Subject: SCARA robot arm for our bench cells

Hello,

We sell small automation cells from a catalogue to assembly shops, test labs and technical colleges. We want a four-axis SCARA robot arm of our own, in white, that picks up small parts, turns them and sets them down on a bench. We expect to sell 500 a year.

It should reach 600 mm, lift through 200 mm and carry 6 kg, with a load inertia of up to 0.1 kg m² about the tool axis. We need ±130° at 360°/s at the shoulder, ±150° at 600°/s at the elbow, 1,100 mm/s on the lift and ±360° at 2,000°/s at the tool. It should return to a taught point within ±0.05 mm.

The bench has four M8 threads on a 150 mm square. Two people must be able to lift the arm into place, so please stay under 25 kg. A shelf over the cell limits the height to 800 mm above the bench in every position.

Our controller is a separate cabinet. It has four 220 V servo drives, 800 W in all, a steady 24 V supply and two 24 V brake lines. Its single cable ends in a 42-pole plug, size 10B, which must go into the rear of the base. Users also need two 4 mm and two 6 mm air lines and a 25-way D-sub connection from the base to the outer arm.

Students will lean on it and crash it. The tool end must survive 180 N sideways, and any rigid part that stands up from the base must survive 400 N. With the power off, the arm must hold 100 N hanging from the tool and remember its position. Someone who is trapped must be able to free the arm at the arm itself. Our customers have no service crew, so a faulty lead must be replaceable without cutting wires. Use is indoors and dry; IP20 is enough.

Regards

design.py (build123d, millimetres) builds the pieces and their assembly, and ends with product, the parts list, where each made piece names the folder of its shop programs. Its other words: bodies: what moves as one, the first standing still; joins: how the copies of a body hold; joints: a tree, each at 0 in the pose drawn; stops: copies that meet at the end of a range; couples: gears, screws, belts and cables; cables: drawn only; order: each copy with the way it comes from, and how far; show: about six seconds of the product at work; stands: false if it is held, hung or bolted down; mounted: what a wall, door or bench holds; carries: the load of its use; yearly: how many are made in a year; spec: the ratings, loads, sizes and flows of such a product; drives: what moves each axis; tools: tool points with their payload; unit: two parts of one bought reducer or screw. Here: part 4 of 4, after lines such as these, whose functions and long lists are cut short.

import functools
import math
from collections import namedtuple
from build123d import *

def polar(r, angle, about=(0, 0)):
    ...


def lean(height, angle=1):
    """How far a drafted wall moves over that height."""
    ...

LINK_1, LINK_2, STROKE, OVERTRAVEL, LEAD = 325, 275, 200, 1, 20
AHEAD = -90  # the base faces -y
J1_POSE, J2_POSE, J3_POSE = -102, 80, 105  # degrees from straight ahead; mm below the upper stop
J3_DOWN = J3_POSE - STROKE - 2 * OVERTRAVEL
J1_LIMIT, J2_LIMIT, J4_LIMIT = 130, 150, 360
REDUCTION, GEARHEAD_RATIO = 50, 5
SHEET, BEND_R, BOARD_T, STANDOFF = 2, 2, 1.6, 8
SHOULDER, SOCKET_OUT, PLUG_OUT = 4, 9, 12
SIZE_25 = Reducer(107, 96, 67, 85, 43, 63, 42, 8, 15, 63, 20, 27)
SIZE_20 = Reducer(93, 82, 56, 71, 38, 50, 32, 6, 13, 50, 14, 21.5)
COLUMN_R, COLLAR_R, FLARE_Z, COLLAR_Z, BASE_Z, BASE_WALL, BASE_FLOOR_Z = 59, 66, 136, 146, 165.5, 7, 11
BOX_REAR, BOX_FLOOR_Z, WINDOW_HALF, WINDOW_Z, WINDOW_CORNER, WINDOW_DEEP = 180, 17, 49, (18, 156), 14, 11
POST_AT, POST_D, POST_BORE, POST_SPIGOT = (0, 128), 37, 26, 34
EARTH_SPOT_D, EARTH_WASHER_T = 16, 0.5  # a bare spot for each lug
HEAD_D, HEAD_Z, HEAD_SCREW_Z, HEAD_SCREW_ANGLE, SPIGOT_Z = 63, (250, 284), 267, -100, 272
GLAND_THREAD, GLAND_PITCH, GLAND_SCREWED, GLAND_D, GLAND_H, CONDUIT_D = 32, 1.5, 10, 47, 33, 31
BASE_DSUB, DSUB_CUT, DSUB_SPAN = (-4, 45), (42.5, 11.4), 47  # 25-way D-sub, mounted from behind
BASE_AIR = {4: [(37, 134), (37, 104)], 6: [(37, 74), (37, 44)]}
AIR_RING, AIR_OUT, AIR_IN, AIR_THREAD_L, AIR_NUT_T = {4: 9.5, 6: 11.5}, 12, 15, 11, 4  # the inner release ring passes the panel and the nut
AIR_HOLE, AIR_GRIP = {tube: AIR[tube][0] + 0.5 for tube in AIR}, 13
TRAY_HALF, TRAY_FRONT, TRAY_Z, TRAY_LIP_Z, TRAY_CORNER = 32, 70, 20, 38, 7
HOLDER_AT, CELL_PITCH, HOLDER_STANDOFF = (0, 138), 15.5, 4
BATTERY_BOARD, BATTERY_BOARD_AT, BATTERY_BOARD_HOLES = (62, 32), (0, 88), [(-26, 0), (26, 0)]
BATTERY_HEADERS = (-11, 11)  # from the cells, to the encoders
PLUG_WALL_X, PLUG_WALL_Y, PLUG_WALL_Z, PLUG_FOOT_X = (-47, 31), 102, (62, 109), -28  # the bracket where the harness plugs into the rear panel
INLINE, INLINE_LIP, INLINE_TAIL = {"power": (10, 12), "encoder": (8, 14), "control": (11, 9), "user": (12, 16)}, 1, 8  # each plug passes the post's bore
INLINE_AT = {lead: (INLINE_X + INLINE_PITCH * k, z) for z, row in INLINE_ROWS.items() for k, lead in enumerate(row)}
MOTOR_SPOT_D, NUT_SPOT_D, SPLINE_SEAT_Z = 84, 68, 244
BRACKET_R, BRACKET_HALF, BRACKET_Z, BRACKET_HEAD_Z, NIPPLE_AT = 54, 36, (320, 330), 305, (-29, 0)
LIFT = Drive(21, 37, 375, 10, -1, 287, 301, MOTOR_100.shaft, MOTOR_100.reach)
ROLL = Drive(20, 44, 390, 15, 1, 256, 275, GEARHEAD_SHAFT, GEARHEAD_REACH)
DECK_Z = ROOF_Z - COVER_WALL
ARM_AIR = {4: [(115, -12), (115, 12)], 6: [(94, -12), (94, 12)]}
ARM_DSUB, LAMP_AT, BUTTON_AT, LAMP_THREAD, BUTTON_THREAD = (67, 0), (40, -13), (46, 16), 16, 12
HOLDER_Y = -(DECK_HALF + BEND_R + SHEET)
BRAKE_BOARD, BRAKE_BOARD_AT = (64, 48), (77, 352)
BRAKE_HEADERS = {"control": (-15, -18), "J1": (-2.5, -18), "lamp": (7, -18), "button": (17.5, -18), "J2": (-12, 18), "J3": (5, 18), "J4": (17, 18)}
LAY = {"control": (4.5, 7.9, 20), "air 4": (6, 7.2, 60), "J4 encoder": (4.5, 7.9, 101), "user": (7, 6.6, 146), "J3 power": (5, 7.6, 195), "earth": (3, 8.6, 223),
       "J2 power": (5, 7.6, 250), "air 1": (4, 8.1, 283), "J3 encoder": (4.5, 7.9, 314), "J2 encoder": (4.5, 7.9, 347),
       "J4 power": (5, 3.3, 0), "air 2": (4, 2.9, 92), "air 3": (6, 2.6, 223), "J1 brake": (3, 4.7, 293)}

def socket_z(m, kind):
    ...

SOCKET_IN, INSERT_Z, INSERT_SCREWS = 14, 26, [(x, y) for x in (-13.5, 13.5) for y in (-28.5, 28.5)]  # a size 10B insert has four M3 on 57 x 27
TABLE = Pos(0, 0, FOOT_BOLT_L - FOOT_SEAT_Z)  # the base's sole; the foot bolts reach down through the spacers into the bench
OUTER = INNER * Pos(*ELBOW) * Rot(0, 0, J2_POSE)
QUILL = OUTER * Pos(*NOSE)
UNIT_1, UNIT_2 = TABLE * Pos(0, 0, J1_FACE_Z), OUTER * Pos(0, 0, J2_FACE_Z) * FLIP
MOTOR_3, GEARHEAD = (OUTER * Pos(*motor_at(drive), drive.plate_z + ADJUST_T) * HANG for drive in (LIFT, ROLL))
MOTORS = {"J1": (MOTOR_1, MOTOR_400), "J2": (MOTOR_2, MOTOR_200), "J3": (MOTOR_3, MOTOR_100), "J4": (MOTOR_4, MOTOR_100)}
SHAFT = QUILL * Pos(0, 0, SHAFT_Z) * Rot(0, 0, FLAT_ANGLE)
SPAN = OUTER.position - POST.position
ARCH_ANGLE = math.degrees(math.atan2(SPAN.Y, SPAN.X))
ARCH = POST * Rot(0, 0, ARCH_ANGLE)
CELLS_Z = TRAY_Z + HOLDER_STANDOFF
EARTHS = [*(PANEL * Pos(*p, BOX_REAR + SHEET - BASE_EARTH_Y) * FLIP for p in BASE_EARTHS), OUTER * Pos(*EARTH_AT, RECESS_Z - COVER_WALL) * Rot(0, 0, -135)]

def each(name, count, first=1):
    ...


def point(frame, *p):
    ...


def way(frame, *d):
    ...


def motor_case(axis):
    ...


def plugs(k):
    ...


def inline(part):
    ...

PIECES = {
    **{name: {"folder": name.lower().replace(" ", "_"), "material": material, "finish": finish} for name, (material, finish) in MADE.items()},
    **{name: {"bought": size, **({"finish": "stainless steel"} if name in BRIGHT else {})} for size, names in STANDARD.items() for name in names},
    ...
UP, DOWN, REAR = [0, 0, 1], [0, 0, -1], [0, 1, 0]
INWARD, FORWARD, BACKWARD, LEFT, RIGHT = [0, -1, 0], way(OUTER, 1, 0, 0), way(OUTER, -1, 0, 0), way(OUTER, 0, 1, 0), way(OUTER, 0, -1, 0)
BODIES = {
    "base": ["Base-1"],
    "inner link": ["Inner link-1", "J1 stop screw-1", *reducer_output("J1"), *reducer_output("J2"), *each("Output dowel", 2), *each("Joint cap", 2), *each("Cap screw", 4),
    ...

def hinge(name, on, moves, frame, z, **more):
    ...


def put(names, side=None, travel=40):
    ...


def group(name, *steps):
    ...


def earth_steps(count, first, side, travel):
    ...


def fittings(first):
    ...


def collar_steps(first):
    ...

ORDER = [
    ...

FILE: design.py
    put(plugs(1), REAR, 160), *earth_steps(2, 1, REAR, 60),
    group("rear panel", put("Base panel-1"), put(each("Socket nut", 4), INWARD), put(each("Tray stud", 4), REAR), put("User port-1", INWARD), put(each("Jack screw", 2), REAR),
          put(fittings(1)[0], REAR), put(fittings(1)[1], INWARD), put("Main socket-1", REAR), put(each("Socket screw", 4), REAR, 60),
          group("tray", put("Battery tray-1"), put(each("Cell holder nut", 4) + each("Battery board standoff", 2), DOWN)),
          put("@tray", INWARD), put(each("Tray nut", 2), INWARD, 120),
          put("Cell holder-1", UP, 150), put(each("Cell holder screw", 4), UP, 150), put("Battery board-1", UP, 150), put(each("Battery board screw", 2), UP, 150),
          put("Plug bracket-1", INWARD), put(each("Tray nut", 2, 3), INWARD, 120), put(inline("socket"), INWARD), put(each("Lithium cell", 4), UP, 150),
          put(inline("plug"), INWARD)),  # on their service loops, with the panel held behind the base
    put("@rear panel", REAR, 130), put(each("Panel screw", 4), REAR, 60),
    put("Cover-1", UP, 230), put(each("Cover screw", 7), UP, 210), *collar_steps(3),
]

# ---- Harness
# The drives, the 24 V supply and the two-channel emergency stop are in the controller. The stop is of category 1: the drives brake on their path,
#     then contactors cut them and both brake lines. If the mains fail, the motors' windings are shorted as the brakes fall in.
# Short tails join the main socket and the base's D-sub to ten sockets on the plug bracket, each of its own size or coding. The leads plug in there, so the
#     rear panel comes off and any lead is changed without cutting: no plug at the base end is over 12 x 16, and the bores are 26.
# The harness is clamped under the post and under the arm's gland, so no plug takes its pull or twist. It is laid untwisted with the arm straight ahead;
#     its torsion-rated leads lie loose in the conduit, and take at most 240 degrees either way over 0.9 m.
# 220 V three-phase, from each servo drive: main socket -> plug bracket -> 4 x 0.75 mm2 -> power plug; peak 7.8 A (J1), 5.1 A (J2), 2.7 A (J3, J4).
# 5 V 0.15 A and serial data, from each drive: main socket -> plug bracket -> shielded pairs -> encoder plug; each encoder also reports its motor's heat.
# 24 V, steady (1.2 A) and as two brake lines (0.6 A each), each fused at 2 A in the controller: main socket -> plug bracket -> 5-core control cable -> brake board
#     -> four brake plugs, 0.3 A each. One line frees J1 and J2, the other J3 and J4, so the pendant frees the arm for teaching while the shaft stays held.
#     The button is for rescue: through a transistor it frees all four, so the load must be held; the fifth core tells the controller, which won't start while it is on.
#     The lamp hangs on the shaft's line, and shows that the servos are on. When a line is cut its coils discharge into a 33 V suppressor, so that the brakes fall in at once.
# 3.6 V 0.4 mA, from four cells: holder -> 5 cores -> battery board, with diodes and a fuse -> 5 cores -> main socket, where they join the backup pairs of the encoder tails.
# Earth, 1.5 mm2, one wire to each lug, screw and serrated washer: main socket, whose housing bonds the rear panel -> first lug on the base casting;
#     second lug -> lug on the arm frame, whose holder bonds the arm panel. Each motor has an earth core of its own. No wire enters the inner link.
# For the user: 25 cores between the two D-subs, by way of the plug bracket, and two 4 mm and two 6 mm air tubes between the panels.
BEND = 3.6  # radius of a bend, in diameters
ARCH_FROM_Z, ARCH_BOW, ARCH_Z, ARCH_SHARE = 450, 2, 661, 0.548  # the conduit rises with a slight bow, then arches; its crown lies nearer the elbow
LOOSE = 1.25  # the leads lie further apart in the conduit than in the clamps


def laid(body, frame, corners, d):
    """A cable along straight runs with round bends, as points with their directions."""
    corners = [Vector(*c) for c in corners]
    runs = [(b - a).normalized() for a, b in zip(corners, corners[1:])]
    marks = [(corners[0], runs[0])]
    for corner, before, after in zip(corners[1:], runs, runs[1:]):
        reach = lean(BEND * d, before.get_angle(after) / 2)
        middle = corner + (after - before).normalized() * (math.hypot(BEND * d, reach) - BEND * d)
        marks.append((corner - before * reach, before))
        if before.get_angle(after) > 95:
            marks.append((middle, (before + after).normalized()))
        marks.append((corner + after * reach, after))
    return [[body, point(frame, *p), way(frame, *run)] for p, run in marks + [(corners[-1], runs[-1])]]


def arch(r=0, angle=0):
    """Through the conduit, along which the lay turns as far as the arm has."""
    first, last = AHEAD - ARCH_ANGLE, ARCH_ANGLE - (AHEAD + J1_POSE + J2_POSE)
    foot, bow, crown, far = (Vector(polar(r * spread, angle + first + (last - first) * share)) for spread, share in ((1, 0), (LOOSE, 0.2), (LOOSE, 0.6), (1, 1)))
    return [["base", point(ARCH, foot.X, foot.Y, HEAD_Z[1] + 14), UP], ["base", point(ARCH, bow.X - ARCH_BOW, bow.Y, ARCH_FROM_Z), UP],
            ["inner link", point(ARCH, SPAN.length * ARCH_SHARE, crown.Y, ARCH_Z - crown.X), way(ARCH, 1, 0, 0)],
            *(["outer arm", point(ARCH, SPAN.length - far.X, far.Y, DECK_Z + z), DOWN] for z in (GLAND_H + 4, 14))]


def local(body, frame, d, finish, *corners):
    return {"d": d, "finish": finish, "through": laid(body, frame, corners, d)}


def trunk(name, finish, in_base, in_arm):
    """A cable from the base through the conduit into the arm; a bare number is the height at which it turns out of the bundle."""
    d, r, angle = LAY[name]
    low, high = polar(r, AHEAD + angle, POST_AT), polar(r, 180 - angle)
    return {"d": d, "finish": finish, "through": laid("base", TABLE, [*in_base[:-1], (*low, in_base[-1]), (*low, BASE_Z)], d)
            + arch(r, angle) + laid("outer arm", OUTER, [(*high, DECK_Z), (*high, in_arm[0]), *in_arm[1:]], d)}


def pole(x, z, deep=SOCKET_IN):
    """Where a lead ends behind the rear panel."""
    return (x, BOX_REAR + SHEET - deep, z)


def from_bracket(lead, front):
    """The first two corners of a lead that leaves its plug on the plug bracket."""
    x, z = INLINE_AT[lead]
    return [(x, PLUG_WALL_Y - INLINE_LIP - PLUG_OUT, z), (x, front, z)]


def loop(lead, front, corner, level):
    """A service loop from the plug bracket forward, up and back to the post; it lets the rear panel come out 110."""
    return [*from_bracket(lead, front), corner, level]


def tail(lead, d, finish, start):
    """From the rear panel to the back of a socket on the plug bracket."""
    x, z = INLINE_AT[lead]
    return {"d": d, "finish": finish, "through": [["base", point(TABLE, *p), INWARD] for p in (start, (x, PLUG_WALL_Y + SHEET + INLINE_TAIL, z))]}


def to_plug(axis, kind, straight=20):
    """The last two corners of a cable to a motor's plug, in its link's coordinates."""
    frame, m = MOTORS[axis]
    frame = (TABLE if axis == "J1" else OUTER).inverse() * frame
    return [point(frame, m.side / 2 + SOCKET_OUT + PLUG_OUT + x, 0, socket_z(m, kind)) for x in (straight, 0)]


def to_header(name, straight=22):
    x, y = BRAKE_HEADERS[name]
    return [(BRAKE_BOARD_AT[0] + x, HOLDER_Y - SHEET + STANDOFF + BOARD_T + out, BRAKE_BOARD_AT[1] - y) for out in (straight, 0.5)]


def over(corner, z):
    return (corner[0], corner[1], z)


def air_tube(name, k, in_base, in_arm):
    """From union to union; in the base it runs straight to a given y, and in the arm it rises straight from a given z."""
    tube, deep = LAY[name][0], AIR_IN - AIR_GRIP
    (x, y, z), top = pole(*BASE_AIR[tube][k], deep), ARM_AIR[tube][k]
    return trunk(name, "blue plastic", [(x, y, z), (x, in_base[0], z), *in_base[1:]], [*in_arm[:-1], (*top, in_arm[-1]), (*top, DECK_Z - deep)])


def from_lug(k, straight=11):
    """The first two corners of an earth wire, in its link's coordinates."""
    frame = (OUTER if k == 3 else TABLE).inverse() * EARTHS[k - 1]
    return [point(frame, 14 + x, 0, EARTH_WASHER_T + 2.5) for x in (0, straight)]


ORANGE, GREEN, GREY, DARK, EARTH = "#d9661f rubber", "#2e7d4f rubber", "grey rubber", "dark grey rubber", "#b5c22e rubber"
BRAKE = (3, GREY)
BOARD_TOP = TRAY_Z + STANDOFF + BOARD_T + 0.5
CELLS_Y, BACKUP_Y = (BATTERY_BOARD_AT[1] + y for y in BATTERY_HEADERS)
POLES = {lead: pole(x / 2, z + 14) for lead, (x, z) in INLINE_AT.items() if lead != "user"}

CABLES = [
    {"d": CONDUIT_D, "finish": "black plastic", "through": arch()},  # corrugated polyamide conduit, drawn smooth
    trunk("J2 power", ORANGE, loop("J2 power", 21, (-54, 108, 135), 105), [409, (15, -25, 396), *to_plug("J2", "power", 49)]),
    trunk("J3 power", ORANGE, loop("J3 power", 59, (-46, 96, 133), 96), [404, (60, -10, 388), *to_plug("J3", "power", 44)]),
    trunk("J4 power", ORANGE, loop("J4 power", 74, (-34, 23, 136), 115), [391, (76, 37, 371), *to_plug("J4", "power", 29)]),
    trunk("J2 encoder", GREEN, loop("J2 encoder", 58, (-36, 82, 169), 76), [386, (61, 8, 389), *to_plug("J2", "encoder", 28)]),
    trunk("J3 encoder", GREEN, loop("J3 encoder", 47, (-24, 71, 124), 114), [361, (29, -12, 400), *to_plug("J3", "encoder", 55)]),
    trunk("J4 encoder", GREEN, loop("J4 encoder", 72, (-16, 56, 190), 84), [403, (29, 23, 405), *to_plug("J4", "encoder", 48)]),
    trunk("control", GREY, loop("control", 68, (26, 29, 173), 108), [401, (1, 18, 384), *to_header("control", 18.5)]),
    trunk("J1 brake", GREY, [*to_plug("J1", "brake", 68)[::-1], (-29, 37, 57), (-27, 110, 131), 113], [396, (30.5, 0, 386), *to_header("J1", 16.5)]),
    trunk("earth", EARTH, [*from_lug(2, 33), (20, 102, 125), (-59, 145, 148), 108], [401, (59, -7, 356), *from_lug(3, 12)[::-1]]),
    trunk("user", DARK, loop("user", 35, (-63, 92, 183), 14), [348, (*ARM_DSUB, 425), (*ARM_DSUB, DECK_Z - SHEET - 10)]),
    air_tube("air 1", 0, [115, (7, 69, 151), (-45, 106, 123), 125], [404, (9, -29, 375), 414]),
    air_tube("air 2", 1, [125, (29, 97, 43), (52, 84, 173), 79], [398, (64, 34, 407), 419]),
    air_tube("air 3", 0, [152, (41, 91, 83), (-10, -19, 217), 88], [391, (33, 20, 393), 420]),
    air_tube("air 4", 1, [141, (17, 48, 55), (38, 111, 105), 127], [405, (34, 42, 387), 420]),
    *(tail(lead, *((5, ORANGE) if "power" in lead else (4.5, GREEN if "encoder" in lead else GREY)), start) for lead, start in POLES.items()),
    tail("user", 7, DARK, pole(0, BASE_DSUB[1], 12)),
    # the loops of J1's leads lie on either side of its motor
    local("base", TABLE, 5, ORANGE, *from_bracket("J1 power", 76), (42, 48, 82), (42, 20, 82), (42, 20, 44), (42, 70, 44), (0, 70, 44), *to_plug("J1", "power", 19)),
    local("base", TABLE, 4.5, GREEN, *from_bracket("J1 encoder", 70), (-42, 20, 76), (-42, 20, 30), (-42, 68, 30), *to_plug("J1", "encoder", 17)),
    local("base", TABLE, 3, EARTH, *from_lug(1), (-15, 140, 116), (-15, 92, 114), (8, 92, 114), (8, 140, 120), pole(8, 120)),
    local("base", TABLE, 3, "red rubber", (-5, HOLDER_AT[1] - 27, CELLS_Z + 13), (-5, HOLDER_AT[1] - 27, 54), (-5, CELLS_Y, 54), (-5, CELLS_Y, BOARD_TOP)),
    local("base", TABLE, 3, "red rubber", (5, BACKUP_Y, BOARD_TOP), (5, BACKUP_Y, 54), (5, 125, 54), (5, 155, 80), pole(5, 80)),
    local("outer arm", OUTER, *BRAKE, to_header("J2")[1], (to_header("J2")[1][0], 0, to_header("J2")[1][2]), to_plug("J2", "brake")[1]),
    local("outer arm", OUTER, *BRAKE, *to_header("J3")[::-1], over(to_header("J3")[0], to_plug("J3", "brake")[0][2]), *to_plug("J3", "brake", 10)),
    local("outer arm", OUTER, *BRAKE, *to_header("J4", 44)[::-1], over(to_header("J4", 44)[0], to_plug("J4", "brake")[0][2]), *to_plug("J4", "brake", 10)),
    *(local("outer arm", OUTER, *BRAKE, *to_header(name, out)[::-1], over(to_header(name, out)[0], level), (*place, level), (*place, DECK_Z - 22))
      for name, place, out, level in (("lamp", LAMP_AT, 17, 414), ("button", BUTTON_AT, 36, 409))),
]

product = {
    "name": "SCARA robot, 600 mm reach, 6 kg",
    "yearly": 500,
    "pieces": PIECES,
    "bodies": BODIES,
    "joins": [
        # The pins in link and frame are 0.03 tight.
        # The plate's dowel is m6 in an H7 hole, and nuts, studs and standoffs clinch into their sheet; these are drawn size on size
        *([copy, host, "press"] for name, count, host in (
            ("Plate dowel", 1, "Base-1"), ("Output dowel", 2, "Inner link-1"), ("Bracket dowel", 1, "Arm frame-1"), ("Bracket diamond pin", 1, "Arm frame-1"),
            ("Lift flange", 2, "Lift pulley-1"), ("Roll flange", 2, "Roll pulley-1"),
            ("Apron nut", 2, "Arm panel-1"), ("Roof nut", 3, "Arm panel-1"), ("Brake board standoff", 4, "Wiring holder-1"), ("Socket nut", 4, "Base panel-1"),
            ("Tray stud", 4, "Base panel-1"), ("Cell holder nut", 4, "Battery tray-1"), ("Battery board standoff", 2, "Battery tray-1"))
          for copy in each(name, count)),
        # Each plug is keyed and latched in its socket; the tab that frees the latch isn't drawn
        *([plug, socket, "snap"] for k in (1, 2, 3, 4) for plug, socket in zip(plugs(k), motor_case(f"J{k}"))),
        *([plug, socket, "snap"] for plug, socket in zip(inline("plug"), inline("socket"))),
        *([socket, "Plug bracket-1", "snap"] for socket in inline("socket")),
        *([half, "Shaft-1", "clamp"] for half in each("Collar half", 4)),
        *([cell, "Cell holder-1", "snap"] for cell in each("Lithium cell", 4)),
        *([f"Harness clamp-{k}", held, "clamp"] for k, cradle in ((1, "Post-1"), (2, "Gland nut-1")) for held in (cradle, f"Harness sleeve-{k}")),
        *([f"Buffer bush-{k}", f"J1 buffer-{k}", "press"] for k in (1, 2)),
        ["Stop pad-1", "Stop sleeve-1", "glue"],
    ],
    "joints": [
        hinge("J1", "base", "inner link", UNIT_1, SIZE_25.length, range=[-J1_LIMIT - J1_POSE, J1_LIMIT - J1_POSE]),
        hinge("J2", "inner link", "outer arm", UNIT_2, SIZE_20.length, range=[-J2_LIMIT - J2_POSE, J2_LIMIT - J2_POSE]),
        hinge("J4", "outer arm", "spline nut", QUILL, SPLINE_SEAT_Z, range=[-J4_LIMIT, J4_LIMIT]),
        {"name": "J3", "type": "slide", "on": "spline nut", "moves": "shaft", "at": point(QUILL, 0, 0, SPLINE_SEAT_Z), "axis": UP, "range": [J3_DOWN, J3_POSE]},
        hinge("screw nut", "outer arm", "screw nut", QUILL, BRACKET_Z[0]),
        hinge("gearhead output", "outer arm", "gearhead output", GEARHEAD, 0),
        *(hinge(f"{axis} rotor", "base" if axis == "J1" else "outer arm", f"{axis} rotor", frame, 0) for axis, (frame, _) in MOTORS.items()),
    ],
    # J1 and J2 have hard stops two to three degrees beyond these limits; J3 is given from stop to stop, and works 1 mm inside each.
    # The stops bear the drives' peak force and an overrun at teaching speed; at full speed the drives brake before them, in an emergency stop too.
    # With the arm folded, the controller also keeps the shaft off the base and the post.
    "stops": [{"joint": "J3", "at": J3_POSE, "between": ["Collar half-1", "Ball spline nut-1"]}, {"joint": "J3", "at": J3_DOWN, "between": ["Collar half-3", "Stop pad-1"]}],
    "couples": [
        {"follows": "J1 rotor", "drive": "J1", "ratio": -REDUCTION, "between": ["J1 generator bearing-1", "J1 flexspline-1"], "unit": True},
        {"follows": "J2 rotor", "drive": "J2", "ratio": REDUCTION, "between": ["J2 generator bearing-1", "J2 circular spline-1"], "unit": True},
        # The screw nut also turns one to one with J4, so that the shaft rolls without rising; only its turn with J3 is given
        {"follows": "screw nut", "drive": "J3", "ratio": -360 / LEAD, "between": ["Ball screw nut-1", "Shaft-1"], "unit": True},
        {"follows": "J3 rotor", "drive": "screw nut", "ratio": LIFT.nut_teeth / LIFT.teeth, "between": ["Lift pulley-1", "Screw pulley-1"], "belt": "Lift belt-1"},
        {"follows": "gearhead output", "drive": "J4", "ratio": ROLL.nut_teeth / ROLL.teeth, "between": ["Roll pulley-1", "Spline pulley-1"], "belt": "Roll belt-1"},
        {"follows": "J4 rotor", "drive": "gearhead output", "ratio": GEARHEAD_RATIO, "between": ["Gearhead sun-1", "Gearhead carrier-1"], "unit": True},
    ],
    # Motor torque 1.27, 0.64 and 0.32 N m, three times that at peak; 75% through a strain wave gear, 90% through belt with screw or gearhead.
    # The peak of J1 is what its reducer bears, that of J4 what its belt carries at 105 N of tension.
    # J3 reaches its speed at 5,800 of its motor's 6,000 rpm. Its 0.32 N m brake holds 177 N, against 65 N of payload and shaft.
    "drives": [
        {"joint": "J1", "by": ["J1 stator-1", "J1 rotor-1"], "rated": 47, "peak": 127, "speed": 360, "brake": True},
        {"joint": "J2", "by": ["J2 stator-1", "J2 rotor-1"], "rated": 24, "peak": 72, "speed": 600, "brake": True},
        {"joint": "J3", "by": ["J3 stator-1", "J3 rotor-1"], "rated": 159, "peak": 475, "speed": 1100, "brake": True, "with": "J4"},
        {"joint": "J4", "by": ["J4 stator-1", "J4 rotor-1"], "rated": 3.1, "peak": 7.3, "speed": 2000, "brake": True},
    ],
    "tools": [{"on": "Shaft-1", "at": point(SHAFT, 0, 0, 0), "payload_kg": 6}],
    "carries": [{"on": ["Shaft-1"], "newtons": 100}],
    "cables": CABLES,
    "order": ORDER,
    "show": [{"move": {"J3": -70}, "seconds": 0.6}, {"move": {"J3": 90}, "seconds": 0.6}, {"move": {"J1": 135, "J2": -155, "J4": 360}, "seconds": 1.8},
             {"move": {"J3": -70}, "seconds": 0.6}, {"move": {"J3": 90}, "seconds": 0.6}, {"move": {"J1": 0, "J2": 0, "J3": 0, "J4": 0}, "seconds": 1.8}],
    "stands": False,  # bolted to a table
    "mounted": [*each("Foot spacer", 2), *each("Foot bolt", 4)],
    "spec": {"grams": 21800, "volts": 220, "watts": 800, "ip": 20, "mates": [["Base-1", "holes 150"]],
             # the payload swung at 3 g, and a hand that leans on the post
             "loads": [{"on": "Shaft-1", "newtons": 180, "way": LEFT, "at": point(SHAFT, 0, 0, 0)}, {"on": "Post head-1", "newtons": 400, "way": INWARD}]},
}
